**Background**

Families in flats with hard floors want dust, crumbs and pet hair gone every day, and the floor wiped, without doing it themselves. We need a cordless robot vacuum and mop that does both in one pass. It sells at the cheap end of the market, so cost weighs heavily in every choice. We plan 60,000 a year.

We are a household appliance maker with our own plastics shop and assembly lines. Suppliers nearby offer castings, turned and pressed metal, springs, rubber, textiles, electronics, motors and batteries.

**Goals**

- Clean for 1 hour on a charge, on no more than 24 W, at 0.2 m/s or faster.
- Reach 1,100 Pa of suction with the inlet closed.
- Pick up dirt along walls as well as under the body.
- Carry 0.25 kg of dust and water: at least 0.3 litre of dust and 0.12 litre of water.
- Let the owner empty the dust and refill the water without tools.
- Cross door sills of 7 mm and short rugs.
- Stop at stairs. Notice furniture by touch at a push of 8 N or less, from ahead or from a front corner.

**Constraints**

- Pass under furniture with 95 mm of clearance and between legs 370 mm apart.
- Weigh no more than 3.5 kg, loaded.
- Use our existing dock: 19 V, 0.6 A, with two sprung contacts 68 mm apart that touch the underside near the nose, and an infrared homing beam. The same adapter also fits directly, with a 5.5 x 2.1 mm plug. Recharge within 6 hours.
- Work indoors among hair, fine dust, wet floors and low sunlight.
- Meet European rules for household appliance safety and radio interference.

## Design

### What an hour on the floor asks

An hour at 24 W is 24 Wh, or 30 Wh if an aged pack keeps 80%. I allow 2.9 kg for the robot; with 0.25 kg of load it weighs 3.15 x 9.81 = 31 N. The hard cases are dragging a wet cloth, climbing a sill and hitting a chair leg.

### Choices that fix the layout

| Question | Chosen | Alternative | Why it loses |
|---|---|---|---|
| Pick-up | Plain mouth, two side brushes | 40 mm driven roller | About 25 mm more length, taken from bin or pack, a fifth geared motor, and hair to cut off |
| Bin | Central, under a lid | Drawer at the rear | About 75 mm of flat duct between mouth and bin |
| Navigation | Gyroscope, infrared, bumper | Laser turret | About 20 mm on a 77 mm body makes 97, over the 95 limit |
| Wheels | Sprung arms | Fixed axles | A nose lifted 7 mm lifts the axle line about 4 mm |
| Water | Wicks | Pump | A hose to couple to a tank that comes off; the valve that the wicks need also takes an actuator and a lead |
| Energy | Four 2.6 Ah cells, 37 Wh | Three cells, 28 Wh | Under the 30 Wh needed |

The wheels stand on the body's centreline, 237 mm apart, so the robot turns on the spot. Pack and caster lie ahead, the bin in the middle, fan and tank behind. The main board lies over the pack, above the water.

### Grip on wet floors and sills

Each wheel's gear case is also its arm, pivoted 68 mm ahead of the axle. Its spring has a rate of 0.42 N/mm and is stretched 27 mm: 11.3 N. At levers of 45.5 and 68 mm, that presses the tyre down with 7.6 N. With the wheel hanging 22 mm lower, 3.4 N remain.

If the springs alone load the wheels, 16 N rest on cloth and caster. At a friction of 0.4 that drags 6.4 N, or 0.10 N m a wheel. The motor gives 3.7 mN m x 56.3 x 0.73 = 0.15 N m. That is 9 N at the two tyres, and grip allows no more: 15 N x 0.6 = 9 N.

On a 7 mm sill, half the robot's weight acts 20 mm from the edge: 15.5 N x 0.020 m = 0.31 N m. The current limit allows about 0.6 N m, an estimate to be tested. The tyre also needs a friction of 0.8 there, so it is soft, with lugs 2 mm deep. Two skids lift the nose before the caster meets the sill.

### One gear train, four times

Wheels and brushes share three stages of 12 to 46 teeth, 56.3 to 1. At 0.6 N m the last mesh carries 0.6/0.0138 = 43 N. Over 6.4 mm of face at module 0.6, that is about 35 MPa in the tooth root. Acetal always meets nylon.

The wheel overhangs its outer bush by 10 mm, on a 16 mm span. Half the robot's weight puts 15.5 x 26/16 = 25 N on that bush, 1 MPa on 5 x 5 mm. The brushes get 0.05 N m, 0.6 N at an 80 mm tip; what the bristles need must be tested.

### Air from floor to grille

A 56 mm impeller at 15,000 rpm has a rim speed of 44 m/s; half of 1.2 x 44² is 1,160 Pa. Its motor gives 8 mN m x 1,571 rad/s = 12.6 W. A rubber lip closes the 80 x 15 mm mouth behind and at both sides. I expect 5.5 l/s, which is 9.8 m/s through the 80 x 7 mm gap at the floor. At that speed the robot would draw 24.5 W, so the controller holds the fan at 14,000 rpm for cleaning, where it moves 7% less. Once the mouth is closed, the fan's load falls and a weaker drive signal holds that speed; the controller takes this as its cue to let the fan rise to 15,000 rpm. A flap keeps dust in the bin; mesh, foam and a pleated filter follow.

### Feeling chairs, seeing stairs

The bumper floats on two springs of 0.27 N/mm, pressed 4 mm at rest and 7 mm when hit: 3.8 N from ahead. Its pegs lie in windows with 45° flanks, which turn a side hit backward. With a friction of 0.3 that takes about 5.5 N, plus the switches.

The front cliff sensor looks down 33 mm ahead of the caster's contact, which leaves 0.13 s at full speed. Emitter and receiver have separate bores and lenses, and the emitter is pulsed, so that sunlight can be subtracted. A knob on the bumper receives the dock's beam from all round.

### Materials and processes

At 60,000 a year, moulds pay for nearly every plastic shape.

| Pieces | Material | Process and what it asks |
|---|---|---|
| Chassis, housing, panel, bumper, bin, ducts, tank | ABS | Injection moulding; draft, mostly 2 to 3.5 mm walls, few slide directions |
| Lid, impeller, shroud | PC-ABS | Injection moulding |
| Window, knob, button, bezel, lenses | PC | Injection moulding |
| Gear cases, hoods, wheel hubs | PA6-GF30 | Injection moulding; stiff under wheel load |
| Gears | Acetal, PA6 | Injection moulding; thin webs |
| Tyres, mouth lip | TPE | Injection moulding |
| Output shafts, caster stem | Steel C10C, nickelled | Cold heading |
| Wheel and bumper springs | Spring steel, stainless 304 | Coiling |
| Charging plates | Brass C260, nickelled | Stamping |
| Gaskets, wicks, flap, cloth | Foam, felt, EPDM, fabric | Die cutting |
| Boards | FR4 | Reflow soldering |

Motors, battery pack, bronze bushes, pins, latch, switches, pleated filter and screws are bought.

### Leads that move

The wheel looms have slack above the arm's pivot. The knob's lead lies in a long loop, so the bumper comes off before it is unplugged. The leads of the pack and of the charging plates pass ferrite rings against interference.

### Building and caring for it

Gearboxes and fan are built aside. Charging plates, cliff sensors and microswitches go into the chassis first, followed by gearboxes, hoods, fan, boards and mouth. The finished top is screwed on from below, then bumper, pack and caster go on. The bin is already in that top, put in before the lid.

The owner lifts the bin out by its handle and pulls the caster out for cleaning. The tank unclips from below. Two screws free the battery door.

### Does it meet the brief?

| Target | Verdict |
|---|---|
| 95 mm high, 370 mm wide | Met: 85 over the knob, 336 over the brush tips |
| 3.5 kg loaded | Met by estimate: 3.15 kg |
| 0.25 kg; 0.3 l dust; 0.12 l water | Met: room for about 0.37 l and 0.14 l |
| 0.2 m/s | Met: 75 rpm x 204 mm = 0.25 m/s |
| 1 hour | Met by calculation: 37/24 = 1.5 h when new |
| 24 W | Not shown yet: with the fan at 15,000 rpm, an estimated 1.7 A x 14.4 V would be 24.5 W. While cleaning, the controller slows it to 14,000 rpm, which saves 12.6 W x (1 - (14/15)³) = 2.4 W and leaves 22.1 W; the total, with the tank's valve, has to be measured, and the fan slowed further if it exceeds 24 W |
| 1,100 Pa | To be tested; 5% in hand at 15,000 rpm, which the controller allows once the mouth is closed and the fan's load falls |
| Dirt along walls and under the body | To be tested; brush tips pass the side by 3 mm |
| 7 mm sills, short rugs | To be tested; the grip of 0.6 reckoned on the flat falls short of the 0.8 that a sill takes, so the lugs must bite its edge, or the tyre needs deeper lugs or a grippier compound |
| 8 N touch | To be tested with switches fitted |
| Stairs | To be tested; no sensor looks down behind, so it could back off a landing and fall on someone. The controller therefore lets it reverse only along the track it has just driven forward, which it forgets when a wheel drops, or 0.3 m out of the dock. Its tail then stands at most 0.33 + 0.3 = 0.63 m from the dock, which the instructions keep 1 m from stairs |
| Dock and plug | Met in size: plates 68 mm apart, 5.5 x 2.1 jack; homing to be tested |
| 6 hour charge | To be tested: 2.6/0.6 = 4.3 h plus the final taper |
| Emptying and refilling without tools | Met; the tank must come off to be filled |
| Hair, dust, wet floors, low sunlight | To be tested |
| Safety, interference | Safety missed until a valve stops the tank from seeping while the robot stands; the rest to be tested |
| Cheap | Not costed; parts, moulds and assembly have to be priced before release |

Three weak spots stay open. Without a roller it cleans rugs poorly; the buyer must say whether crossing them is enough. Objects too high to climb but under 16.5 mm slip below the bumper and can strand it; the apron under the bumper must reach lower, as far as 7 mm sills allow. The brushed motors' life is unproven; the buyer must name the hours they have to last, and samples must then run that long.

A fourth is a hazard. Wicks go on seeping while it stands, and up to 0.14 l on a hard floor is a puddle to slip on. Before release, a valve that closes without current must shut the air vent in the tank's cap whenever the robot stops; that the wet wicks then hold the water has to be tested. It costs an actuator and a lead. Still to be worked out are an actuator that holds the valve open on the 24 - 22.1 = 1.9 W that are left, its place over the cap, and a seal that closes anew each time the tank is clipped in. The model doesn't have this valve, its actuator or its lead yet.

design.py (build123d, millimetres) builds the pieces and their assembly, and ends with product, the parts list, where each made piece names the folder of its shop programs. Its other words: bodies: what moves as one, the first standing still; joins: how the copies of a body hold; joints: a tree, each at 0 in the pose drawn; stops: copies that meet at the end of a range; couples: gears, screws, belts and cables; followers: pushed along until they touch; rolls: how it runs on the floor; springs: their two ends; cables: drawn only; order: each copy with the way it comes from, and how far; show: about six seconds of the product at work; along: threaded on before the wire is fixed; bends: pressed aside as the other moves; limbs: a latch, tab or flap that bends as part of its piece; yearly: how many are made in a year; spec: the ratings, loads, sizes and flows of such a product; drives: what moves each axis; tools: tool points with their payload. Part 1 of 4:

FILE: design.py
"""Round robot vacuum and mop, 330 x 85. +y is its front, +x its right; the origin lies on the floor under its centre."""

import math

from build123d import *


SIDES = (1, -1)  # right, left
DRAFT = 1.0
DEEP_DRAFT = 0.6  # ribs, bores and walls that guide
SLAB = 3.5  # floor and deck
SHELL = 3.0  # outer walls
WALL = 2.5
THIN = 2.0
RIB = 1.9
PLAY = 0.3

# Thread-forming screws: (diameter, pilot hole, clearance hole, boss)
LARGE = (2.9, 2.3, 3.3, 6.2)
SMALL = (2.2, 1.75, 2.5, 5.0)
TINY = (1.9, 1.5, 2.0, 4.0)
KNURL = 0.09  # a knurl stands 0.2 over its pin, and is drawn at its mean diameter

# Shell
BODY_R = 165
TOP_Z = 77
HEM_Z = 23  # lower edge of the rear wall and the bumper
SHOULDER_R, SHOULDER_Z = 164.3, 68.5  # foot of the rim's chamfer
CROWN_R = 161  # head of the rim's chamfer
RIM_IN_R = 151
DECK_Z = 74
CEILING_Z = DECK_Z - SLAB
SKIRT_R, SKIRT_FOOT, SKIRT_Z, SKIRT_END_Y = 155.8, 23.5, 49, 24  # inner wall behind the bumper
DECK_EDGE_R = 154.5
GAP_RIB_R, GAP_RIB_Y0, GAP_RIB_Y1 = 157.8, -2.8, 0.2  # it fills the front half of each side gap
PANEL_CHAMFER, RIM_CHAMFER = 1.5, 1  # the two flanks of the groove round the panel
GAP_SLANT = 30  # the two gaps between bumper and rear wall
REAR_END_Y, BUMPER_END_Y = -4.5, 4.7  # at the rim's inner edge
PANEL_R = 147.8
PANEL_SCREWS = [(s * x, y) for s in SIDES for x, y in ((74, 88), (30, 134), (139, 8), (86, -94))]
DECK_RIBS = [(a, 107) for a in (-42, -52, -68, -112, -128, -138, -152)] + [(a, 122) for a in (45, 135)]  # bearing and inner end
CUP_Z = 69  # foot of the panel's bosses
TOWERS = [(s * x, y) for s in SIDES for x, y in ((46, 123), (118, 48), (96, -48), (72, -118))]
TOWER_Z = 56  # where chassis and housing meet
PORT_ANGLE, PORT_W, PORT_Z, PORT_TOP, PORT_R = -29.5, 19, 26.5, 51, 162.4  # recess for jack and switch
PORT_WALL, JACK_Z, JACK_D, JACK_L = 1.6, 33.1, 8, 13  # panel socket 5.5 x 2.1, M8; its rim shows in the recess
ROCKER_Z, ROCKER_CUT, ROCKER_PIN_X = 44.5, (13.5, 8.5), 5  # rocker switch 15 x 10.5
VENT_ACROSS, VENT_PITCH, VENT_W, VENT_H, VENTS = 53, 5, 3, 18, 8  # exhaust grille of 400 mm2

# Lid, surround and button
LID_Y, LID_R, LID_HALF, LID_EDGE_Y, LID_CORNER = -9.5, 97, 66, 71.2, 3
LID_GAP = 1.4
SURROUND_W = 7.1  # from the lid's edge
SEAM = 0.3
HINGE_Y, HINGE_X, HINGE_W = 69.2, 55, 13
HINGE_PIN, HINGE_PIN_X = (2, 20), 52
LID_OPEN, LID_PUSH, LID_RECESS = 94, 0.36, 1.2  # degrees; pressed down into the deck's recess, it trips the latch
TAILS_X, TAIL_T, TAIL_SLOT_R, TAIL_R = (38, 45.6, 53.2, 60.8), 1.7, 9.5, 11.8  # ribs that hook under the deck and stop the lid; at 13 N on its edge the robot tips
TAIL_SLOT_X = (TAILS_X[0] - 1.4, TAILS_X[-1] + 1.4)
LID_UNDER = TOP_Z - 2.7
LATCH_Y, LATCH_D, LATCH_Z, LATCH_L, LATCH_PUSH, LATCH_THROW, STRIKE_T = -89.2, 10, 70.6, 13, 1, 5, 1.2  # its flange seats at LATCH_Z
BUTTON_Y, BUTTON_W, BEZEL_W = 106, 24.2, 29.4
BEZEL_Z, BUTTON_PROUD, BUTTON_TRAVEL = 71, 0.2, 0.25
BUTTON_Z = BEZEL_Z - 0.5  # the button stands on its switch; the gap over its flange takes up the tolerances
BUTTON_STOP_Z = BUTTON_Z - 2.1  # floor of its cup, 0.6 under the flange: it takes a foot's weight off the switch

# Bumper
BUMPER_TRAVEL = 3
BUMPER_FLOAT = [(0, 0), (-BUMPER_TRAVEL / 2, -BUMPER_TRAVEL / 2), (0, -BUMPER_TRAVEL), (BUMPER_TRAVEL / 2, -BUMPER_TRAVEL / 2)]  # at rest; hit from the right, ahead and the left
FLANGE_Z = 74.5
BAND_R, BAND_Z, BAND_TOP, BAND_END_Y = 165.8, 25.5, 60, 6
WINDOW_Z, WINDOW_H, WINDOW_END_Y, WINDOW_T = 38.5, 17, 20, 1.5
EYES = (22, 44, 64, 116, 136, 158)  # bearings of the infrared pairs
DOCK_EYES = (81, 99)
EYE_Z, EYE_W, EYE_H, EYE_BAR, EYE_PITCH = 42, 16, 7, 2.5, 8  # a bar parts the emitter's opening from the receiver's
FACE_ON = 54  # nearer to the sides than this bearing, openings run along x
KNOB_Y, KNOB_R, KNOB_NECK_R, KNOB_BORE_R, KNOB_TOP = 152.7, 10.7, 9.8, 8.3, 85
COLLAR_R, COLLAR_Z, KNOB_FLOOR_Z, KNOB_HEAD_Z = 11.2, 79, 76.5, 80.5
APRON_R = 155  # under the strip: it meets what is too high to climb
STRIP_SCREW_R, STRIP_SCREWS, STRIP_BOSS_Z = 160.3, (24, 72, 108, 156), 31
GUIDE_X, GUIDE_Y, GUIDE_D = 150, 41.5, 3.6  # pegs that hold the bumper against its springs
BUMPER_SPRING_X, BUMPER_SPRING_Y, BUMPER_SPRING_Z = 62, 126, 31
BUMPER_SPRING = dict(wire=0.5, outer=6, active_coils=12, free_length=25, fitted_length=21)
BUMP_SWITCH_X, BUMP_SWITCH_Y, BUMP_SWITCH_Z, BUMP_SWITCH_TURN = 121, 70.5, 29.3, 45  # each faces its own front corner
FINGER_T = 2.6
KNOB_SLOT = (8.4, 4.8)  # passes the receiver's plug

# Chassis
BELLY_Z = 10
FLOOR_Z = BELLY_Z + SLAB
TUB_R, TUB_TOP_R = 150.6, 151.5
CHIN_R, CHIN_Z = 143, 16.5  # foot and head of the slope that rides up sills
SKID_X, SKID_Z, SKID_Y0, SKID_Y1 = 21.5, 3, 106, 119  # they lift the nose before the caster meets a sill
LEDGE_R, LEDGE_Z, LEDGE_END_Y = 158.7, HEM_Z + PLAY, 27  # the bumper's strip runs under this ledge
FENCE_Z, INNER_WALL_Z = 37, 67
REAR_RIB_Y, BULKHEAD_X, RIB_Z = -108, 53, 56
STEP_Y, STEP_Z = -57.5, 16  # the floor rises over the tank
REAR_FLOOR_Z = STEP_Z + SLAB
BAY_HALF, BAY_Y0, BAY_Y1, BAY_Z, BAY_RIB_X = 38, 24, 97.5, 33, 10
DOOR_EAR_X, DOOR_EAR_Y, DOOR_TONGUE_X, DOOR_TONGUE_W, DOOR_TONGUE_L = 45, 40, 21, 10, 2.8
BATTERY, BATTERY_PLUG = (74, 70, 19.5), (15, 6, 7)  # four 18650 cells side by side, their protection board across one end; its five-way XH socket
BATTERY_PAD = (50, 40, 2)  # squeezed to 1.5
BATTERY_PLUG_X, BATTERY_PLUG_Y, BATTERY_LEAD_X = -5, 75, 20
PLATE_X, PLATE_Y, PLATE_W, PLATE_L, PLATE_T, PLATE_BEND, TAB_W, TAB_H = 34, 119, 16, 24, 0.5, 0.5, 4, 7
CLIFF_R, CLIFFS = 143.3, (19, 90, 161)
LENS_D, LENS_BORE, CLIFF_Z, CLIFF_SCREW_X = 6.2, 4.1, 21, -12.5
MOUTH_HALF, MOUTH_Y0, MOUTH_Y1, MOUTH_Z, MOUTH_SCREW_X, MOUTH_SCREW_Y = 40, -2, 13, 7, 45, 10
LIP_Y, LIP_HALF, LIP_END_Y, LIP_FLARE, LIP_T, LIP_HEAD = -9, 48, 18, 8, 1.5, 1.3  # its wings gather dirt toward the mouth

# Caster
CASTER_Y, CASTER_TRAIL, ROLLER_D, ROLLER_W = 118, 8, 20, 12
CASTER_WELL_R, FORK_Z, FORK_TOP, SOCKET_Z, SOCKET_TOP, STEM_D, ROLLER_PIN = 18.6, 22, 27, 27.8, 44, 4, (3, 18)
STEM_HEAD, STEM_GROOVE, STEM_RING = (3.5, 1.5), (3.2, SOCKET_TOP - FORK_Z, 1.2), (3, 0.8)  # radius and height; diameter, place and width; the O-ring that is stretched into it

# Gearing of wheels and brushes: three stages of 12 to 46 teeth. Heights count from the motor's face
MODULE, PINION_TEETH, WHEEL_TEETH, SHIFT, BACKLASH = 0.6, 12, 46, 0.3, 0.12
CENTRES = MODULE * (PINION_TEETH + WHEEL_TEETH) / 2
STAGE = WHEEL_TEETH / PINION_TEETH
LAYERS, FACES, GEAR_WEB = (3.7, 7.3, 11.2), (3, 3.5, 6.4), 2.2  # foot and width of each mesh, from the motor on; at 0.6 N m the last one's teeth bear 35 MPa
CASE_R, CASE_NOSE_R, CASE_SPLIT, CASE_L, CASE_BOSS_TOP, EAR_OUT = 17.2, 14, 10, 20, 23.5, 2.9
HUB_FLOOR = 1.6
GEAR_PIN, PIN_FLOORS, PIN_END_PLAY, BUSH = (2, 16), (1, 3), 0.6, (5, 9, 5)  # the first and the second gear's pins are pressed to these floors
SHAFT_D, SHAFT_FOOT, SHAFT_END, SHAFT_HEX, SHAFT_HEX_L, SHAFT_TAP, KNURL_D = 4.97, 1.5, 29.5, 4, 5.5, 5.5, 5.2
MOTOR_D, MOTOR_L, MOTOR_BOSS, MOTOR_SCREW_X, MOTOR_TAB_X, MOTOR_TAIL = 24.4, 30.8, 6.4, 8.5, 9, 6.7  # size 370, with two M3 holes 17 apart

# Wheel modules
TYRE_D, TYRE_W, TYRE_X, RIM_D, LUGS, LUG_H, RIM_KEYS = 65, 17, 118.5, 52, 20, 2, 5
AXLE_Z = TYRE_D / 2
CASE_X, CASE_RISE = 88, 10  # the motor's face; slope of the gear case
PIVOT_Y, PIVOT_Z, PIVOT_PIN, DROP_ANGLE = 68, 20, (4, 28), 18
HORN_Y, HORN_W, HORN_T, SPRING_Z = 65.5, 6.5, 3, 65.5
SPRING_X = CASE_X + CASE_SPLIT - HORN_T / 2
TONGUE_L, TONGUE_H = 2.6, 3.6  # the spring's eyes lie in notches of two such tongues
WHEEL_SPRING = dict(wire=0.8, outer=6.5, active_coils=52, free_length=53, fitted_length=80)
HOOK_Y = HORN_Y - WHEEL_SPRING["fitted_length"]
LANE_X0, LANE_X1, ARCH_X, LANE_Y, ARCH_Y, LANE_Z, ARCH_Z = 86.8, 109.2, 128.8, 73.5, 36.5, 56.5, 67
ARCH_IN_X = 106.2  # leaves the hub's flange 2.2 for camber and end play
HOOD_SCREWS = {(80.5, 69): (5, 0), (115.7, 61.5): (-5, 0), (121, -42.5): (0, 5)}  # each with the way to the wall
DROP_SWITCH_X, DROP_SWITCH_Y, DROP_SWITCH_Z = 76, 27.2, 32.5

# Side brushes
BRUSH_X, BRUSH_Y, BRUSH_FACE_Z, BRUSH_R = 88, 94.6, 36, 80  # the tips pass the body's side by 3 and its nose by 9
BRUSH_PARKED, TUFTS = 43, 2
BRUSH_TRAIN = (150, 235, 115)  # bearing from each shaft to the next, from the brush to the motor
HUB_R, ARM_R, TUFT_Z, TUFT_DROOP, TUFT_ROOT_R, TUFT_W, TUFT_T = 10, 18, 12, 15, 9, 3.8, 1.4

# Bin and filters
BIN_HALF, BIN_Y0, BIN_Y1, BIN_TOP, BIN_CORNER, BIN_WALL = 70, -75.5, 16, 63.5, 9, 2.6
BIN_Z, BIN_COVER_Z, CATCH_Z = REAR_FLOOR_Z, BIN_TOP + 1, BIN_TOP - 15
DETENT_Y, DETENT_W, DETENT_T, DETENT_X, DETENT_Z, DETENT_BITE = -7, 10, 1.8, 73.8, 49.5, 0.8  # spring arms that hold the bin down on its gaskets
DISH_HALF, DISH_Y0, DISH_Y1, DISH_DEPTH = 15, -20, 4, 9  # lets a finger under the handle
COVER_LIP_H, COVER_LIP_DRAFT, COVER_LIP_PLAY, COVER_ROOT_R = 12, 1.5, 0.15, 0.6  # the lip, and a rib as deep before the filter, keep the cover flat on its gasket
WEDGE_X, WEDGE_T, WEDGE_LEAD, WEDGE_LAND = 20, 1.5, 3, 6  # two wedges on that rib push the filter on to its gasket as the cover shuts
INLET_Y, INLET_Z, INLET_HALF, INLET_L = 3.5, 31.7, 27, 12  # in the bin's 45 degree chin
OUTLET_HALF, OUTLET_Z, OUTLET_H = 36, 30.5, 12
GASKET_T, GASKET_GAP, GASKET_BORDER = 3, 2.1, 4  # soft foam, 10 kPa at this squeeze
INLET_GASKET, OUTLET_GASKET, FLAP = (63, 26), (80, 20), (62, 24.5, 0.5)
COVER_GASKET_T, FILTER_GASKET_T, FILTER_GAP, NARROW_BORDER = 1.5, 2, 1.3, 3
FLAP_UP, FLAP_ROOT = 3.25, 7.8  # its middle on the chin; above its root it is bonded
FILTER_W, FILTER_H, FILTER_L, MESH_T, FOAM_T = 88, 39, 14.5, 0.5, 3
FILTER_PAD, FILTER_WING, HEPA_CARD, PLEATS = (FILTER_W - 3.5, FILTER_H - 3.5), 3, 2, 32
HANDLE_Y, HANDLE_Z, HANDLE_HALF, HANDLE_REACH, HANDLE_T, HANDLE_PIN, HANDLE_GRIP = -26, 69.2, 46, 36, 4.4, (2, 10), 7
WELL_HALF, WELL_Y0, WELL_Y1, WELL_Z, WELL_CORNER = 74.8, -77.6, 18.2, 26, 13
BIN_EYE_X = 45  # an infrared pair on the main board sees the bin through a slot in the well
BIN_RIB_X = 55  # two ribs keep the bin back on the fan's gasket

# Fan
FAN_Y, IMPELLER_D, EYE_D, BLADES = -121, 56, 26, 9
DUCT_Z, SCROLL_Z, SCROLL_TOP, DUCT_HALF = 20, 41, 54, 42
SCROLL_R, SCROLL_GROWTH, EXHAUST_Y = 41, 3.3, -153
FAN_FEET = [(s * 45, -96) for s in SIDES]
FAN_FOOT_Z, FAN_PAD_T, FAN_SLEEVE, FAN_WASHER = SCROLL_Z - WALL, 1.8, (3.2, 6, 4), (3.2, 9, 0.8)
FAN_SEAT_Z = SCROLL_Z - FAN_SLEEVE[2]  # the screws tighten on the sleeves, which leave the pads squeezed by a sixth
BLADE_Z, BLADE_H, BLADE_T = 44.7, 5.7, 1.3
FAN_MOTOR_D, FAN_MOTOR_L, FAN_SCREW_X, FAN_SHAFT_L, FAN_SOCKET = 36, 13, 9.5, 22, (22, 3.6)

# Water tank
TANK_R, TANK_Y, TANK_Z, TANK_WALL, CLOTH_T = 148.6, -57.8, 3, 1.9, 2
SOLE_Y = -68  # from here the tank's front slopes up to the belly
CLIPS = [(s * x, y, way) for x, y, way in ((86, -59, 1), (38, -138, -1)) for s in SIDES]  # the face of each, and the way that it looks along y
CLIP_W, CLIP_T, CLIP_Z, CLIP_BITE = 12, 1.6, 31, 0.9
GRIPS, GRIP_W, GRIP_R, GRIP_Z = (-35, -145), 30, 158, 8  # finger ledges
FILLER_X, FILLER_Y, FILLER_D = -92, -80, 12
WICKS, WICK_D = [(x, -92) for x in (-100, -35, 35, 100)], 6
WICK_COLLAR_H, WICK_SLOT = 2.5, 2  # a slot through each collar lets the water reach its wick down to the floor
TAPES, TAPE = [(-82, SOLE_Y - 8), (0, SOLE_Y - 8), (82, SOLE_Y - 8), (0, -130)], (76, 14, 1.5)
RIDGE_W, RIDGE_H, RIDGE_FLANK = 0.6, 0.35, 35  # energy director of an ultrasonic weld

# Microswitch 13 x 6 with lever
SWITCH_L, SWITCH_T, SWITCH_PITCH, SWITCH_PIN_X = 12.8, 5.8, 6.5, 5.08
LEVER_HINGE, LEVER_L, LEVER_LIFT, LEVER_PRESSED = (-5.4, 5.3), 10.8, 12.5, 6.1

# Boards
BOARD_T = 1.6
MAIN_Z, MAIN_HALF, MAIN_Y0, MAIN_Y1, MAIN_NOSE_HALF, MAIN_NOSE_Y = 57, 70, 23, 89, 41, 119
MAIN_SCREWS = [(s * x, y) for s in SIDES for x, y in ((62, 27.5), (33, 93))]
SENSOR_Z, SENSOR_R0, SENSOR_R1, SENSOR_END = 38.5, 137.5, 153, 18
SENSOR_SCREW_R, SENSOR_SCREWS = 143, (35, 73.5, 106.5, 145)
POWER_Z, POWER_R0, POWER_R1, POWER_HALF = 25, 113.5, 158.5, 17
POWER_SCREWS = ((141, 12), (118, -12))  # along and across the radius through the jack
POWER_PLUG, SWITCH_PLUG, JACK_PLUG = (124, 2), (133, -8), (133, 12.5)
CLIFF_BOARD, CLIFF_LEAD_X = (32, 8.4), 13
ENCODER_REACH, ENCODER_HALF = 24, 8
BAFFLE_R, BAFFLE_Z, BLINKER_R = 151, 49.5, 158.2  # hood over the sensor board; its ribs end 1 short of the pressed bumper
SIDE_PLUGS = {"supply": 39.5, "drop": 49.8, "wheel": 59.8, "cliff": 71.8, "brush": 80.8}  # y on the main board's side edges
NOSE_PLUGS = {"plates": -34.5, "bump": -21.5, "sensors": 0, "cliff": 19, "battery": 32.5}  # x on its front edge
KNOB_PLUG = 54  # bearing of the receiver's socket on the sensor board's outer edge, which the skirt leaves open
BUZZER = (26, 33)  # on the main board, under seven holes in the deck
PLUG_H, PLUG_IN = 2.5, 2  # middle of a lying socket over its board; its wires begin this far inside
FERRITE, FERRITE_X, FERRITE_Y, FERRITE_Z = (10, 20, 10), 30, 107, 42.5


def polar(radius, angle, origin=(0, 0)):
    return origin[0] + radius * math.cos(math.radians(angle)), origin[1] + radius * math.sin(math.radians(angle))


def turned(point, angle, about=(0, 0)):
    x, y = point[0] - about[0], point[1] - about[1]
    return polar(math.hypot(x, y), math.degrees(math.atan2(y, x)) + angle, about)


def bearing(start, end):
    return math.degrees(math.atan2(end[1] - start[1], end[0] - start[0]))


def lean(height, angle=DRAFT):
    return abs(height) * math.tan(math.radians(angle))


def train(bearings):
    """Centres of the output shaft, the second and the first cluster gear, and the motor."""
    centres = [(0, 0)]
    for angle in bearings:
        centres.append(polar(CENTRES, angle, centres[-1]))
    return centres


WHEEL_SHAFTS = train([CASE_RISE] * 3)
WHEEL_EARS = [polar(r + EAR_OUT, a, WHEEL_SHAFTS[k]) for k, r, a in ((0, CASE_R, 200), (0, CASE_R, 110), (2, CASE_R, -80), (3, CASE_NOSE_R, 0))]
BRUSH_SHAFTS = train([-a for a in BRUSH_TRAIN])  # the brush's gearbox stands motor up, so its y runs backward
BRUSH_EARS = [polar(CASE_R + EAR_OUT, a, BRUSH_SHAFTS[k]) for k, a in ((0, 20), (1, -95), (2, 135))]
PIVOT = (PIVOT_Y, PIVOT_Z - AXLE_Z)  # in the gear case
BOTTOM = (Align.CENTER, Align.CENTER, Align.MIN)
TOP = (Align.CENTER, Align.CENTER, Align.MAX)


# ---------------------------------------------------------------- outlines and features that many pieces share

def oblong(x0, x1, y0, y1, corner=0):
    with BuildSketch() as outline:
        with Locations(((x0 + x1) / 2, (y0 + y1) / 2)):
            if corner:
                RectangleRounded(abs(x1 - x0), abs(y1 - y0), corner)
            else:
                Rectangle(abs(x1 - x0), abs(y1 - y0))
    return outline.sketch


def square(width, corner):
    return oblong(-width / 2, width / 2, -width / 2, width / 2, corner)


def disc(radius, at=(0, 0)):
    with BuildSketch() as outline:
        with Locations(at):
            Circle(radius)
    return outline.sketch


def figure(*points):
    area = sum(a[0] * b[1] - b[0] * a[1] for a, b in zip(points, points[1:] + points[:1]))
    with BuildSketch() as outline:
        Polygon(*(points if area > 0 else points[::-1]), align=None)
    return outline.sketch


def belt(circles):
    """The outline that a band takes round circles (centre, radius), given anticlockwise."""
    pairs = list(zip(circles, circles[1:] + circles[:1]))
    normals = [bearing(a, b) - math.degrees(math.acos((ra - rb) / math.dist(a, b))) for (a, ra), (b, rb) in pairs]
    with BuildSketch() as outline:
        with BuildLine():
            for ((a, ra), (b, rb)), before, after in zip(pairs, normals[-1:] + normals, normals):
                CenterArc(a, ra, before, (after - before) % 360)
                Line(polar(ra, after, a), polar(rb, after, b))
        make_face()
    return outline.sketch


def tapered(outline, z0, z1, angle=DRAFT, on=Plane.XY):
    """Solids on an outline from z0 to z1, whose sides lean in toward z1."""
    way, solids = Vector(0, 0, z1 - z0), []
    for face in outline.faces():
        solid = Solid.extrude(Pos(0, 0, z0) * face, way)
        if angle:
            sides = [f for f in solid.faces() if abs(f.normal_at().Z) < 0.5]
            solid = solid.draft(sides, Plane((0, 0, z0), z_dir=way), angle)
        solids.append(on.location * solid)
    return solids


def raise_up(outline, z0, z1, angle=DRAFT, on=Plane.XY):
    add(tapered(outline, z0, z1, angle, on))


def sink(outline, z0, z1, angle=DRAFT, on=Plane.XY):
    add(tapered(outline, z0, z1, angle, on), mode=Mode.SUBTRACT)


def pegs(spots, d, z0, z1, angle=DEEP_DRAFT, mode=Mode.ADD):
    """Round posts, d across at z0, that taper toward z1."""
    add([solid for at in spots for solid in tapered(disc(d / 2, at), z0, z1, angle)], mode=mode)


def holes(spots, d, z0, z1, angle=0):
    pegs(spots, d, z0, z1, angle, Mode.SUBTRACT)


def bosses(spots, screw, root, tip, floor=None, draft=0):
    """Screw bosses from root to tip, their pilot holes cored down to floor."""
    pegs(spots, screw[3] + 2 * lean(tip - root, DEEP_DRAFT), root, tip)
    holes(spots, screw[1], tip, root if floor is None else floor, draft)


def weld_ridge(outline, z):
    """An energy director, RIDGE_W wide, hangs from a face at z. It is drawn as moulded, and so reaches into the piece that it melts into."""
    raise_up(outline, z, z - RIDGE_H, RIDGE_FLANK)


def spun(*profile):
    """The solid that an outline of (radius, z) sweeps about z."""
    with BuildPart() as body:
        with BuildSketch(Plane.XZ):
            add(figure(*profile))
        revolve(axis=Axis.Z)
    return Rot(0, 0, 1) * body.part


def radial(angle, z=0):
    """A plane that faces outward at this bearing: its x runs round the body, its y upward."""
    return Plane((0, 0, z), x_dir=(*polar(1, angle + 90), 0), z_dir=(*polar(1, angle), 0))


def flat(at=(0, 0), angle=0):
    return Plane((*at, 0), x_dir=(*polar(1, angle), 0), z_dir=(0, 0, 1))


def behind(end_y):
    """All that lies behind the slanted gaps, whose line crosses the rim's inner edge at end_y."""
    inner, outer = (RIM_IN_R - 6, end_y + lean(6, GAP_SLANT)), (BODY_R + 15, end_y - lean(BODY_R + 15 - RIM_IN_R, GAP_SLANT))
    right = [inner, outer, (outer[0], -outer[0])]
    return figure(*right, *[(-x, y) for x, y in right[::-1]])


def lid_outline(grow=0.0):
    with BuildSketch() as outline:
        add(disc(LID_R + grow, (0, LID_Y)))
        add(oblong(-BODY_R, BODY_R, LID_EDGE_Y + grow, BODY_R), mode=Mode.SUBTRACT)
        add(oblong(-LID_HALF - grow, LID_HALF + grow, 0, LID_EDGE_Y + grow))
        corners = outline.vertices().filter_by(lambda v: abs(v.X) > LID_HALF - 1).group_by(Axis.Y)
        fillet(corners[-1], LID_CORNER)
        fillet(outline.vertices().filter_by(lambda v: abs(abs(v.X) - LID_HALF - grow) < 0.01).group_by(Axis.Y)[0], LID_CORNER)
    return outline.sketch


def notched_disc(radius, notch_y, blend):
    """A disc that gives way to the knob."""
    with BuildSketch() as outline:
        Circle(radius)
        add(disc(COLLAR_R + 0.4, (0, notch_y)), mode=Mode.SUBTRACT)
        fillet(outline.vertices().filter_by(lambda v: v.Y > radius - 5 and 5 < abs(v.X) < 15), blend)
    return outline.sketch


def well_outline(grow=0.0):
    return oblong(-WELL_HALF - grow, WELL_HALF + grow, WELL_Y0 - grow, WELL_Y1 + grow, WELL_CORNER + grow)


def hinge_grooves():
    """Half of the seat of each hinge pin."""
    for side in SIDES:
        sink(disc(HINGE_PIN[0] / 2 + 0.1, (HINGE_Y, DECK_Z)), side * LID_HALF, side * (HINGE_PIN_X + HINGE_PIN[1] + PLAY), 0, Plane.YZ)


# ---------------------------------------------------------------- the shell

def port_openings(reach=BODY_R + 1):
    """The recess for the charging jack and the main switch, and their two holes."""
    port, (length, width) = radial(PORT_ANGLE), ROCKER_CUT
    return (tapered(oblong(-PORT_W / 2, PORT_W / 2, PORT_Z, PORT_TOP, 1.5), PORT_R, reach, -3, port) + tapered(disc(JACK_D / 2 + 0.1, (0, JACK_Z)), PORT_R - 3, PORT_R + 1, 0, port)
            + tapered(oblong(-length / 2, length / 2, ROCKER_Z - width / 2, ROCKER_Z + width / 2), PORT_R - 3, PORT_R + 1, 0, port))


def vent_slots():
    """They run square to the port, behind the fan's outlet."""
    with BuildSketch() as vents:
        with Locations((VENT_ACROSS, (SCROLL_Z + THIN + SCROLL_TOP) / 2)), GridLocations(VENT_PITCH, 1, VENTS, 1):
            SlotOverall(VENT_H, VENT_W, rotation=90)
    return tapered(vents.sketch, BODY_R - 22, BODY_R + 2, -DEEP_DRAFT, radial(PORT_ANGLE - 90))


def tail_windows():
    """The lid's tails swing in them."""
    return [tapered(oblong(s * TAIL_SLOT_X[0], s * TAIL_SLOT_X[1], HINGE_Y - TAIL_SLOT_R, HINGE_Y + 8.2), DECK_Z, DECK_Z - 5.5, 0)[0] for s in SIDES]


def skirt():
    return spun((0, SKIRT_FOOT), (SKIRT_R, SKIRT_FOOT), (SKIRT_R - 0.6, DECK_Z - 1.5), (DECK_EDGE_R, DECK_Z), (0, DECK_Z))


def make_housing():
    """Deck, rear wall, the skirt behind the bumper, and the bin's well."""
    under_rim = TOP_Z - SHELL + 0.2
    with BuildPart() as rear:
        add(spun((0, HEM_Z), (BODY_R, HEM_Z), (SHOULDER_R, SHOULDER_Z), (CROWN_R, TOP_Z), (RIM_IN_R + RIM_CHAMFER, TOP_Z), (RIM_IN_R, TOP_Z - RIM_CHAMFER), (RIM_IN_R - 0.1, DECK_Z), (0, DECK_Z)))
        add(tapered(behind(REAR_END_Y), TOP_Z, 0, -DEEP_DRAFT), mode=Mode.INTERSECT)
    with BuildPart() as rear_room:
        add(spun((0, 0), (BODY_R - SHELL + 0.35, 0), (SHOULDER_R - SHELL, SHOULDER_Z - 0.5), (CROWN_R - 2.1, under_rim), (RIM_IN_R + SHELL, under_rim), (RIM_IN_R + SHELL - 0.1, CEILING_Z), (0, CEILING_Z)))
        add(tapered(behind(REAR_END_Y - 3.4), TOP_Z, 0, -DEEP_DRAFT), mode=Mode.INTERSECT)
        sink(oblong(PORT_R - PORT_WALL - lean(PORT_TOP + 20 - JACK_Z, DEEP_DRAFT), BODY_R, -PORT_W / 2 - WALL, PORT_W / 2 + WALL), PORT_TOP + 20, 0, DEEP_DRAFT, flat(angle=PORT_ANGLE))  # flat behind the recess
    with BuildPart() as housing:
        add(skirt())
        add(rear.part)
        raise_up(oblong(-GAP_RIB_R, GAP_RIB_R, GAP_RIB_Y0, GAP_RIB_Y1), SKIRT_FOOT, SHOULDER_Z, DEEP_DRAFT)
        add(spun((0, 0), (SKIRT_R - SHELL + 0.3, 0), (SKIRT_R - SHELL - 0.6, CEILING_Z - 0.5), (SKIRT_R - SHELL - 1.1, CEILING_Z), (0, CEILING_Z)), mode=Mode.SUBTRACT)
        add(rear_room.part, mode=Mode.SUBTRACT)
        sink(oblong(-BODY_R, BODY_R, SKIRT_END_Y, BODY_R), HEM_Z, SKIRT_Z)  # the sensors look out under the skirt
        add(port_openings(), mode=Mode.SUBTRACT)
        add(vent_slots(), mode=Mode.SUBTRACT)  # exhaust grille
        # the bin's well, with guide ribs and notches for its detents and the fan's duct
        raise_up(well_outline(SHELL), CEILING_Z, WELL_Z)
        sink(well_outline(), DECK_Z, WELL_Z)
        for side in SIDES:
            for y in (BIN_Y0 + 18, BIN_Y1 - 12):
                raise_up(oblong(side * (BIN_HALF + 0.2), side * (WELL_HALF + 0.5), y - 1.1, y + 1.1), WELL_Z, BIN_TOP - 8, DEEP_DRAFT)
            raise_up(oblong(side * BIN_RIB_X - 1.1, side * BIN_RIB_X + 1.1, BIN_Y1 - 0.4, WELL_Y1 + 0.5), WELL_Z, BIN_TOP - 8, DEEP_DRAFT)
            sink(oblong(side * (WELL_HALF - 3), side * (WELL_HALF + 5), DETENT_Y - DETENT_W / 2 - 1.2, DETENT_Y + DETENT_W / 2 + 1.2), WELL_Z, DETENT_Z)
        sink(oblong(-DUCT_HALF - 2, DUCT_HALF + 2, WELL_Y0 - 5, WELL_Y0 + 5), WELL_Z, SCROLL_Z + THIN + 1)
        sink(oblong(BIN_EYE_X - 5, BIN_EYE_X + 5, WELL_Y1 - 3, WELL_Y1 + 5), WELL_Z, MAIN_Z + 7)
        sink(lid_outline(0.5) - oblong(-BODY_R, BODY_R, 45, BODY_R), DECK_Z, DECK_Z - LID_RECESS, 0)  # lets the lid be pressed down
        # trough in which the lid's edge swings, ribbed windows for its tails, and seat of the latch
        trough_y0, trough_y1 = HINGE_Y - 3.6, LID_EDGE_Y + LID_GAP
        raise_up(oblong(-LID_HALF - 3, LID_HALF + 3, trough_y0 - THIN, trough_y1 + THIN, 2), CEILING_Z, DECK_Z - 5.5)
        sink(oblong(-LID_HALF - 0.5, LID_HALF + 0.5, trough_y0, trough_y1), DECK_Z, DECK_Z - 3.5)
        hinge_grooves()
        for side in SIDES:
            for x in (TAIL_SLOT_X[0] - RIB / 2 - 0.2, TAIL_SLOT_X[1] + RIB / 2 + 0.2):
                raise_up(oblong(side * x - RIB / 2, side * x + RIB / 2, WELL_Y1 + 1.5, HINGE_Y + 13), CEILING_Z, CEILING_Z - 4, DEEP_DRAFT)
        add(tail_windows(), mode=Mode.SUBTRACT)
        pegs([(0, LATCH_Y)], LATCH_D + 8, CEILING_Z, LATCH_Z - THIN, 0)
        holes([(0, LATCH_Y)], LATCH_D + 2.4, DECK_Z, LATCH_Z, DRAFT)
        holes([(0, LATCH_Y)], LATCH_D + 0.2, LATCH_Z, LATCH_Z - THIN)
        # seat of the bezel, cups for the button and for the panel's bosses, bosses for the chassis
        sink(square(BEZEL_W + 4.2, 5), DECK_Z, DECK_Z - 0.8, 0, flat((0, BUTTON_Y)))
        raise_up(square(BEZEL_W + 4.6, 6.5), CEILING_Z, BUTTON_STOP_Z - THIN, DRAFT, flat((0, BUTTON_Y)))
        sink(square(BEZEL_W + 0.5, 4.6), DECK_Z, BUTTON_STOP_Z, DEEP_DRAFT, flat((0, BUTTON_Y)))
        holes([(0, BUTTON_Y)], BUTTON_W - 3, BUTTON_STOP_Z, BUTTON_STOP_Z - THIN)
        pegs(PANEL_SCREWS, SMALL[3] + 4.6, CEILING_Z, CUP_Z - THIN)
        holes(PANEL_SCREWS, SMALL[3] + 0.7, DECK_Z, CUP_Z, DRAFT)
        holes(PANEL_SCREWS, SMALL[2], CUP_Z, CUP_Z - THIN)
        bosses(TOWERS, LARGE, CEILING_Z + 0.5, TOWER_Z, CEILING_Z, DEEP_DRAFT)
        holes([BUZZER] + [polar(5, angle, BUZZER) for angle in range(0, 360, 60)], 2.5, DECK_Z, CEILING_Z)  # let the buzzer be heard
        for angle, start in DECK_RIBS:
            raise_up(oblong(start, TUB_TOP_R - 4, -RIB / 2, RIB / 2), CEILING_Z, CEILING_Z - 9, DEEP_DRAFT, flat(angle=angle))
    return housing.part


def make_top_panel():
    outline = notched_disc(PANEL_R, KNOB_Y - BUMPER_TRAVEL - 0.2, 20)
    with BuildPart() as panel:
        raise_up(outline, DECK_Z, TOP_Z, 0)
        chamfer(panel.faces().sort_by(Axis.Z)[-1].edges(), PANEL_CHAMFER)
        sink(lid_outline(SURROUND_W + 2.8), DECK_Z, TOP_Z - THIN, 0)  # rebates over the surround and the bezel
        sink(square(BEZEL_W + 4.2, 5), DECK_Z, TOP_Z - THIN, 0, flat((0, BUTTON_Y)))
        sink(lid_outline(SURROUND_W + SEAM), DECK_Z, TOP_Z, 0)
        sink(square(BEZEL_W + 0.2, 4.6), DECK_Z, TOP_Z, 0, flat((0, BUTTON_Y)))
        bosses(PANEL_SCREWS, SMALL, DECK_Z, CUP_Z, TOP_Z - THIN - 0.3)
    return panel.part


def make_lid_surround():
    """Frames the lid and covers its pins; the panel holds its flange down."""
    with BuildPart() as surround:
        raise_up(lid_outline(SURROUND_W), DECK_Z, TOP_Z, 0)
        raise_up(lid_outline(SURROUND_W + 2.5), DECK_Z, TOP_Z - THIN, 0)
        sink(lid_outline(LID_GAP), DECK_Z, TOP_Z, 0)
        hinge_grooves()
    return surround.part


def lid_tail():
    """A rib, and the web that ties the ribs, seen along x. The toe is laid out with the lid open, where it lies under the deck."""
    hinge, under, top = (HINGE_Y, DECK_Z), LID_UNDER + 0.2, DECK_Z - 0.6
    toe = [turned((HINGE_Y - back, CEILING_Z - down), LID_OPEN, hinge) for back, down in ((TAIL_SLOT_R - 1.2, 0), (TAIL_R, 0), (TAIL_R - 0.3, 2.7))]
    toe.append((HINGE_Y + 7.3, top))
    return figure((HINGE_Y - TAIL_SLOT_R + 0.5, under), *toe, (LID_EDGE_Y, top), (LID_EDGE_Y, under)), figure(*toe, (toe[0][0] - 0.2, top))


def make_lid():
    under, (rib, web) = LID_UNDER, lid_tail()
    with BuildPart() as tail:
        raise_up(oblong(-TAIL_T / 2, TAIL_T / 2, 0, BODY_R), TOP_Z - THIN, MAIN_Z, DEEP_DRAFT)
        add(tapered(rib, -TAIL_T, TAIL_T, 0, Plane.YZ), mode=Mode.INTERSECT)
    with BuildPart() as lid:
        raise_up(lid_outline(), under, TOP_Z, 0)
        chamfer(lid.faces().sort_by(Axis.Z)[-1].edges(), 0.6)
        with BuildSketch(Plane.XY.offset(under)):  # ribs over the bin and a ring for the latch's strike
            with Locations((0, (WELL_Y0 + WELL_Y1) / 2)), GridLocations(1, 36, 1, 3):
                Rectangle(2 * WELL_HALF - 16, 1.2)
            with Locations((0, LATCH_Y)):
                Circle(LATCH_D / 2 + 0.2)
                Circle(LATCH_D / 2 - 0.95, mode=Mode.SUBTRACT)
        extrude(amount=-STRIKE_T)
        for side in SIDES:
            inner, outer = side * (HINGE_X - HINGE_W / 2), side * (HINGE_X + HINGE_W / 2)
            sink(oblong(inner, outer, LID_EDGE_Y - 0.8, LID_EDGE_Y + 1), TOP_Z - 1.2, TOP_Z, 0)
            raise_up(disc(LID_EDGE_Y - HINGE_Y + 0.2, (HINGE_Y - 0.2, DECK_Z)) - oblong(0, BODY_R, under + 0.5, TOP_Z), inner, side * (LID_HALF - LID_CORNER), 0, Plane.YZ)  # knuckle
            with Locations([(side * x, 0) for x in TAILS_X]):
                add(tail.part)
            raise_up(web, side * TAILS_X[0], side * TAILS_X[-1], 0, Plane.YZ)
            raise_up(oblong(side * TAILS_X[0], side * TAILS_X[-1], LID_EDGE_Y, HINGE_Y + 7.1), DECK_Z - 0.6, DECK_Z - 1.9, 0)  # closes the gap at the hinge
            sink(disc(HINGE_PIN[0] / 2, (HINGE_Y, DECK_Z)), side * HINGE_PIN_X, side * (LID_HALF + 1), 0, Plane.YZ)
    return lid.part


def make_bezel():
    with BuildPart() as bezel:
        raise_up(square(BEZEL_W, 4.5), TOP_Z - THIN, TOP_Z + BUTTON_PROUD, 0)
        raise_up(square(BEZEL_W + 3.8, 4.8), DECK_Z - 0.8, TOP_Z - THIN, 0)
        raise_up(square(BEZEL_W, 4.5), BEZEL_Z, DECK_Z - 0.8, 0)
        sink(square(BUTTON_W + 0.5, 2.6), TOP_Z + BUTTON_PROUD, BEZEL_Z, -DEEP_DRAFT)
    return bezel.part


def make_button():
    top, stem_z = TOP_Z + BUTTON_PROUD, MAIN_Z + BOARD_T + 9.5
    with BuildPart() as button:
        raise_up(square(BUTTON_W + 0.1, 2.4), BUTTON_Z, top, DEEP_DRAFT)
        chamfer(button.faces().sort_by(Axis.Z)[-1].edges(), 0.3)
        raise_up(square(BUTTON_W + 3.4, 3.5), BUTTON_Z - 1.5, BUTTON_Z, 0)
        sink(square(BUTTON_W - 3, 1), BUTTON_Z - 1.5, top - 1.8)
        pegs([(0, 0)], 4.6, top - 1.8, stem_z)  # hollow stem on the switch
        holes([(0, 0)], 2, stem_z, top - 1.8)
    return button.part


def facing(angle):
    """The plane along whose normal an opening at this bearing runs through the bumper."""
    return radial(0 if angle < FACE_ON else 180 if angle > 180 - FACE_ON else 90)


def stripe(end_y, z0, z1):
    """A stripe round the front with round ends, as a solid across the whole body."""
    return tapered(oblong(end_y, 2 * BODY_R, z0, z1, (z1 - z0) / 2 - 0.5), -BODY_R - 5, BODY_R + 5, 0, Plane.YZ)


def window_shell(play):
    with BuildPart() as shell:
        add(spun((BAND_R - WINDOW_T, BAND_Z), (BAND_R + play, BAND_Z), (BAND_R + play, BAND_TOP), (BAND_R - WINDOW_T, BAND_TOP)))
        add(stripe(WINDOW_END_Y - play, WINDOW_Z - WINDOW_H / 2 - play, WINDOW_Z + WINDOW_H / 2 + play), mode=Mode.INTERSECT)
    return shell.part


def bumper_outside():
    return spun((0, HEM_Z), (BODY_R, HEM_Z), (SHOULDER_R, SHOULDER_Z), (CROWN_R, TOP_Z), (0, TOP_Z))


def bumper_inside():
    return spun((0, 0), (BODY_R - SHELL + 0.35, 0), (BODY_R - SHELL - 0.7, SHOULDER_Z - 0.5), (CROWN_R - 1.5, FLANGE_Z - 0.5), (RIM_IN_R, FLANGE_Z), (0, FLANGE_Z))


def bump_plane(side):
    return flat((side * BUMP_SWITCH_X, BUMP_SWITCH_Y), -side * BUMP_SWITCH_TURN)


def bump_finger(side):
    """A shelf whose slanted edge presses the lever home, and then lands on the fence."""
    reach, wall_r = LEVER_PRESSED + BUMPER_TRAVEL * math.cos(math.radians(BUMP_SWITCH_TURN)), BODY_R - SHELL + 0.7
    (x0, y0), (x1, y1) = [tuple(bump_plane(side).from_local_coords((side * along, reach)))[:2] for along in (1, 18)]
    with BuildPart() as finger:
        raise_up(figure((x0, y0), (x1, y1), (side * BODY_R, y1 + 0.5), (x0 - side * 0.6, y0 + 35)) & disc(wall_r), STRIP_BOSS_Z, FENCE_Z, 0)
        add(tapered(oblong(-BODY_R, BODY_R, 0, STRIP_BOSS_Z + FINGER_T), -y0 - 35, 0, DEEP_DRAFT, Plane.XZ), mode=Mode.INTERSECT)
    return finger.part


def make_bumper():
    inside_r = BODY_R - SHELL
    with BuildPart() as band:
        add(spun((inside_r, BAND_Z - 1), (BODY_R - 0.4, BAND_Z - 1), (BAND_R, BAND_Z + 1.5), (BAND_R, BAND_TOP - 7), (BODY_R - 0.9, BAND_TOP + 1), (inside_r, BAND_TOP + 1)))
        add(stripe(BAND_END_Y, BAND_Z - 0.8, BAND_TOP + 0.8), mode=Mode.INTERSECT)
    with BuildPart() as bevel:  # of the rim's inner edge; it runs out before the collar
        add(spun((0, TOP_Z - RIM_CHAMFER), (RIM_IN_R, TOP_Z - RIM_CHAMFER), (RIM_IN_R + RIM_CHAMFER, TOP_Z), (0, TOP_Z)))
        holes([(0, KNOB_Y)], 2 * COLLAR_R + 5, FLANGE_Z, TOP_Z)
    with BuildPart() as bumper:
        add(bumper_outside())
        add(band.part)
        pegs([(0, KNOB_Y)], 2 * COLLAR_R + 0.2, SHOULDER_Z + 0.5, COLLAR_Z)
        add(bumper_inside(), mode=Mode.SUBTRACT)
        sink(notched_disc(RIM_IN_R + 0.1, KNOB_Y, 22), FLANGE_Z - 1, TOP_Z, 0)
        add(bevel.part, mode=Mode.SUBTRACT)
        sink(behind(BUMPER_END_Y), TOP_Z, 0, -DEEP_DRAFT)
        holes([(0, KNOB_Y)], 2 * KNOB_BORE_R, COLLAR_Z, KNOB_FLOOR_Z)
        sink(oblong(-KNOB_SLOT[0] / 2, KNOB_SLOT[0] / 2, KNOB_Y + 1.9, KNOB_Y + 1.9 + KNOB_SLOT[1], 0.8), KNOB_FLOOR_Z, FLANGE_Z - 1, 0)
        add(window_shell(0.15), mode=Mode.SUBTRACT)
        pair = [(s * EYE_BAR / 2, s * EYE_W / 2) for s in SIDES]
        for angle, spans in [(a, pair) for a in EYES] + [(a, [(-5.5, 5.5)]) for a in DOCK_EYES]:  # openings behind the window
            for span in spans:
                sides = [facing(angle).to_local_coords(Vector(*turned((inside_r + 1.1, across), angle), 0)).X for across in span]
                sink(oblong(*sides, EYE_Z - EYE_H / 2, EYE_Z + EYE_H / 2, 1), 100, BODY_R + 2, 0, facing(angle))
        # bosses for the strip, seats for the springs, fingers for the switches
        for angle in STRIP_SCREWS:
            raise_up(belt([((STRIP_SCREW_R, 0), 2.55), ((STRIP_SCREW_R + 1.3, 0), 2.7)]), STRIP_BOSS_Z, HEM_Z, DEEP_DRAFT, flat(angle=angle))
        holes([polar(STRIP_SCREW_R, a) for a in STRIP_SCREWS], SMALL[1] + 0.1, HEM_Z, STRIP_BOSS_Z, DEEP_DRAFT)
        seat_y = BUMPER_SPRING_Y + BUMPER_SPRING["fitted_length"]
        for side in SIDES:
            x = side * BUMPER_SPRING_X
            raise_up(oblong(x - 3.6, x + 3.6, BUMPER_SPRING_Z - 1.3, BUMPER_SPRING_Z + 1.3), -math.sqrt((inside_r + 0.2) ** 2 - (abs(x) - 3.6) ** 2) + 1.2, -seat_y, DRAFT, Plane.XZ)
            raise_up(disc(1.1, (x, BUMPER_SPRING_Z)), -seat_y, 5 - seat_y, DRAFT, Plane.XZ)
            add(bump_finger(side))
    return bumper.part


def make_window():
    """Passes infrared and looks black. Its faces lean in above and below its middle line."""
    low, high, slope = WINDOW_Z - WINDOW_H / 2, WINDOW_Z + WINDOW_H / 2, lean(WINDOW_H / 2, DEEP_DRAFT)
    inner = BAND_R - WINDOW_T
    with BuildPart() as window:
        add(spun((inner + slope, low - 0.1), (BAND_R - slope, low - 0.1), (BAND_R, WINDOW_Z), (BAND_R - slope, high + 0.1), (inner + slope, high + 0.1), (inner, WINDOW_Z)))
        add(stripe(WINDOW_END_Y, low, high), mode=Mode.INTERSECT)
    return window.part

def make_knob():
    """Cap of the all-round receiver; the cone inside turns the dock's beam downward."""
    bore = KNOB_BORE_R - 1.3
    with BuildPart() as knob:
        add(spun((bore + 0.2, KNOB_FLOOR_Z), (KNOB_BORE_R - 0.1, KNOB_FLOOR_Z), (KNOB_BORE_R - 0.03, COLLAR_Z), (KNOB_NECK_R - 0.05, COLLAR_Z), (KNOB_NECK_R, KNOB_HEAD_Z), (KNOB_R, KNOB_HEAD_Z),
                 (KNOB_R - 0.1, KNOB_TOP - 0.3), (KNOB_R - 0.4, KNOB_TOP), (0, KNOB_TOP), (0, KNOB_TOP - 3.8), (0.5, KNOB_TOP - 3.8), (2.5, KNOB_TOP - THIN), (bore, KNOB_TOP - THIN)))
    return knob.part


def make_bumper_strip():
    """Closes the bumper under the chassis's ledge; its two pegs lie in the ledge's windows, and its inner edge takes a knock to the tub."""
    foot = HEM_Z - WALL
    with BuildPart() as strip:
        add(spun((0, foot), (BODY_R - 0.9, foot), (BODY_R - 0.2, foot + 0.7), (BODY_R - 0.2, HEM_Z), (0, HEM_Z)))
        raise_up(disc(APRON_R + 2.2) - disc(APRON_R) - oblong(-BODY_R, BODY_R, -BODY_R, LEDGE_END_Y), foot, CHIN_Z)
        sink(belt([((-x, -y), TUB_TOP_R) for x, y in BUMPER_FLOAT[1:]]), foot, HEM_Z, 0)
        sink(behind(BUMPER_END_Y - 0.6), foot, HEM_Z, 0)
        holes([polar(STRIP_SCREW_R, a) for a in STRIP_SCREWS], SMALL[2], foot, HEM_Z)
        pegs([(s * GUIDE_X, GUIDE_Y) for s in SIDES], GUIDE_D, HEM_Z, HEM_Z + 3, 0)
    return strip.part


# ---------------------------------------------------------------- the chassis and what lies in its belly

def brush_spot(side, at):
    """A point of the brush's gearbox in the robot's plan."""
    return side * (BRUSH_X + at[0]), BRUSH_Y - at[1]


def wheel_well(side, grow=0.0):
    """Plan of the opening for a wheel and its gear case."""
    x0, x1, x2, y0, y1, y2 = LANE_X0 - grow, LANE_X1 + grow, ARCH_X + grow, -ARCH_Y - grow, ARCH_Y + grow, LANE_Y + grow
    return figure(*[(side * x, y) for x, y in ((x0, y0), (x2, y0), (x2, y1), (x1, y1), (x1, y2), (x0, y2))])


def pivot_seat(side):
    sink(disc(PIVOT_PIN[0] / 2 + 0.1, (PIVOT_Y, PIVOT_Z)), side * (LANE_X0 - 3.5), side * (LANE_X1 + 3.5), 0, Plane.YZ)


def switch_stand(plane, z):
    """Crossed ribs on which a microswitch lies, with a pin and a screw boss for its two holes."""
    pin, screw = [tuple(plane.from_local_coords((way * SWITCH_PITCH / 2, 0)))[:2] for way in (-1, 1)]
    raise_up(oblong(-5.2, 5.2, -1.4, 1.4), FLOOR_Z, z, DEEP_DRAFT, plane)
    raise_up(oblong(-0.8, 0.8, -3, 5), FLOOR_Z, z, DEEP_DRAFT, plane)
    pegs([pin], TINY[0], z, z + 3, 0)
    bosses([screw], TINY, FLOOR_Z, z, z - 5)


def drop_plane(side):
    return flat((side * DROP_SWITCH_X, DROP_SWITCH_Y))


def floating(at, radius):
    """The room that a round part of the bumper takes as it floats."""
    return belt([((at[0] + x, at[1] + y), radius) for x, y in BUMPER_FLOAT])


def bay_room():
    return tapered(oblong(-BAY_HALF, BAY_HALF, BAY_Y0, BAY_Y1, 1), BELLY_Z, BAY_Z)[0]


def skid(side):
    with BuildPart() as rib:
        raise_up(oblong(side * SKID_X - WALL / 2, side * SKID_X + WALL / 2, 0, BODY_R), CHIN_Z, 0, DEEP_DRAFT)
        add(tapered(figure((SKID_Y0 - 5, BELLY_Z + 1), (SKID_Y0, SKID_Z), (SKID_Y1, SKID_Z), (CHIN_R - 1.5, BELLY_Z + 1)), -BODY_R, BODY_R, 0, Plane.YZ), mode=Mode.INTERSECT)
    return rib.part


def clip_plane(x, y, way):
    """Its x runs the way that the clip's barb points, from the clip's face."""
    return flat((x, y), 90 * way)


def posts(spots, screw, under, root, tip):
    """Tall bosses, cored from below up to the pilot hole."""
    pegs(spots, screw[3] + 2 * lean(tip - root), root, tip, DRAFT)
    holes(spots, screw[1] + 1 + 2 * lean(tip - 9 - under), under, tip - 9, DRAFT)
    holes(spots, screw[1], tip - 9, tip)


def cliff_plane(angle):
    return flat(polar(CLIFF_R, angle), angle - 90)


def door_ear(side, grow=0.0):
    return belt([((side * (BAY_HALF - 3), DOOR_EAR_Y), 4.5 + grow), ((side * DOOR_EAR_X, DOOR_EAR_Y), 4.5 + grow)])


def sensor_arc(inner, outer):
    with BuildSketch() as outline:
        add(disc(outer) - disc(inner))
        add(figure((0, 0), polar(250, SENSOR_END), (0, 400), polar(250, 180 - SENSOR_END)), mode=Mode.INTERSECT)
    return outline.sketch
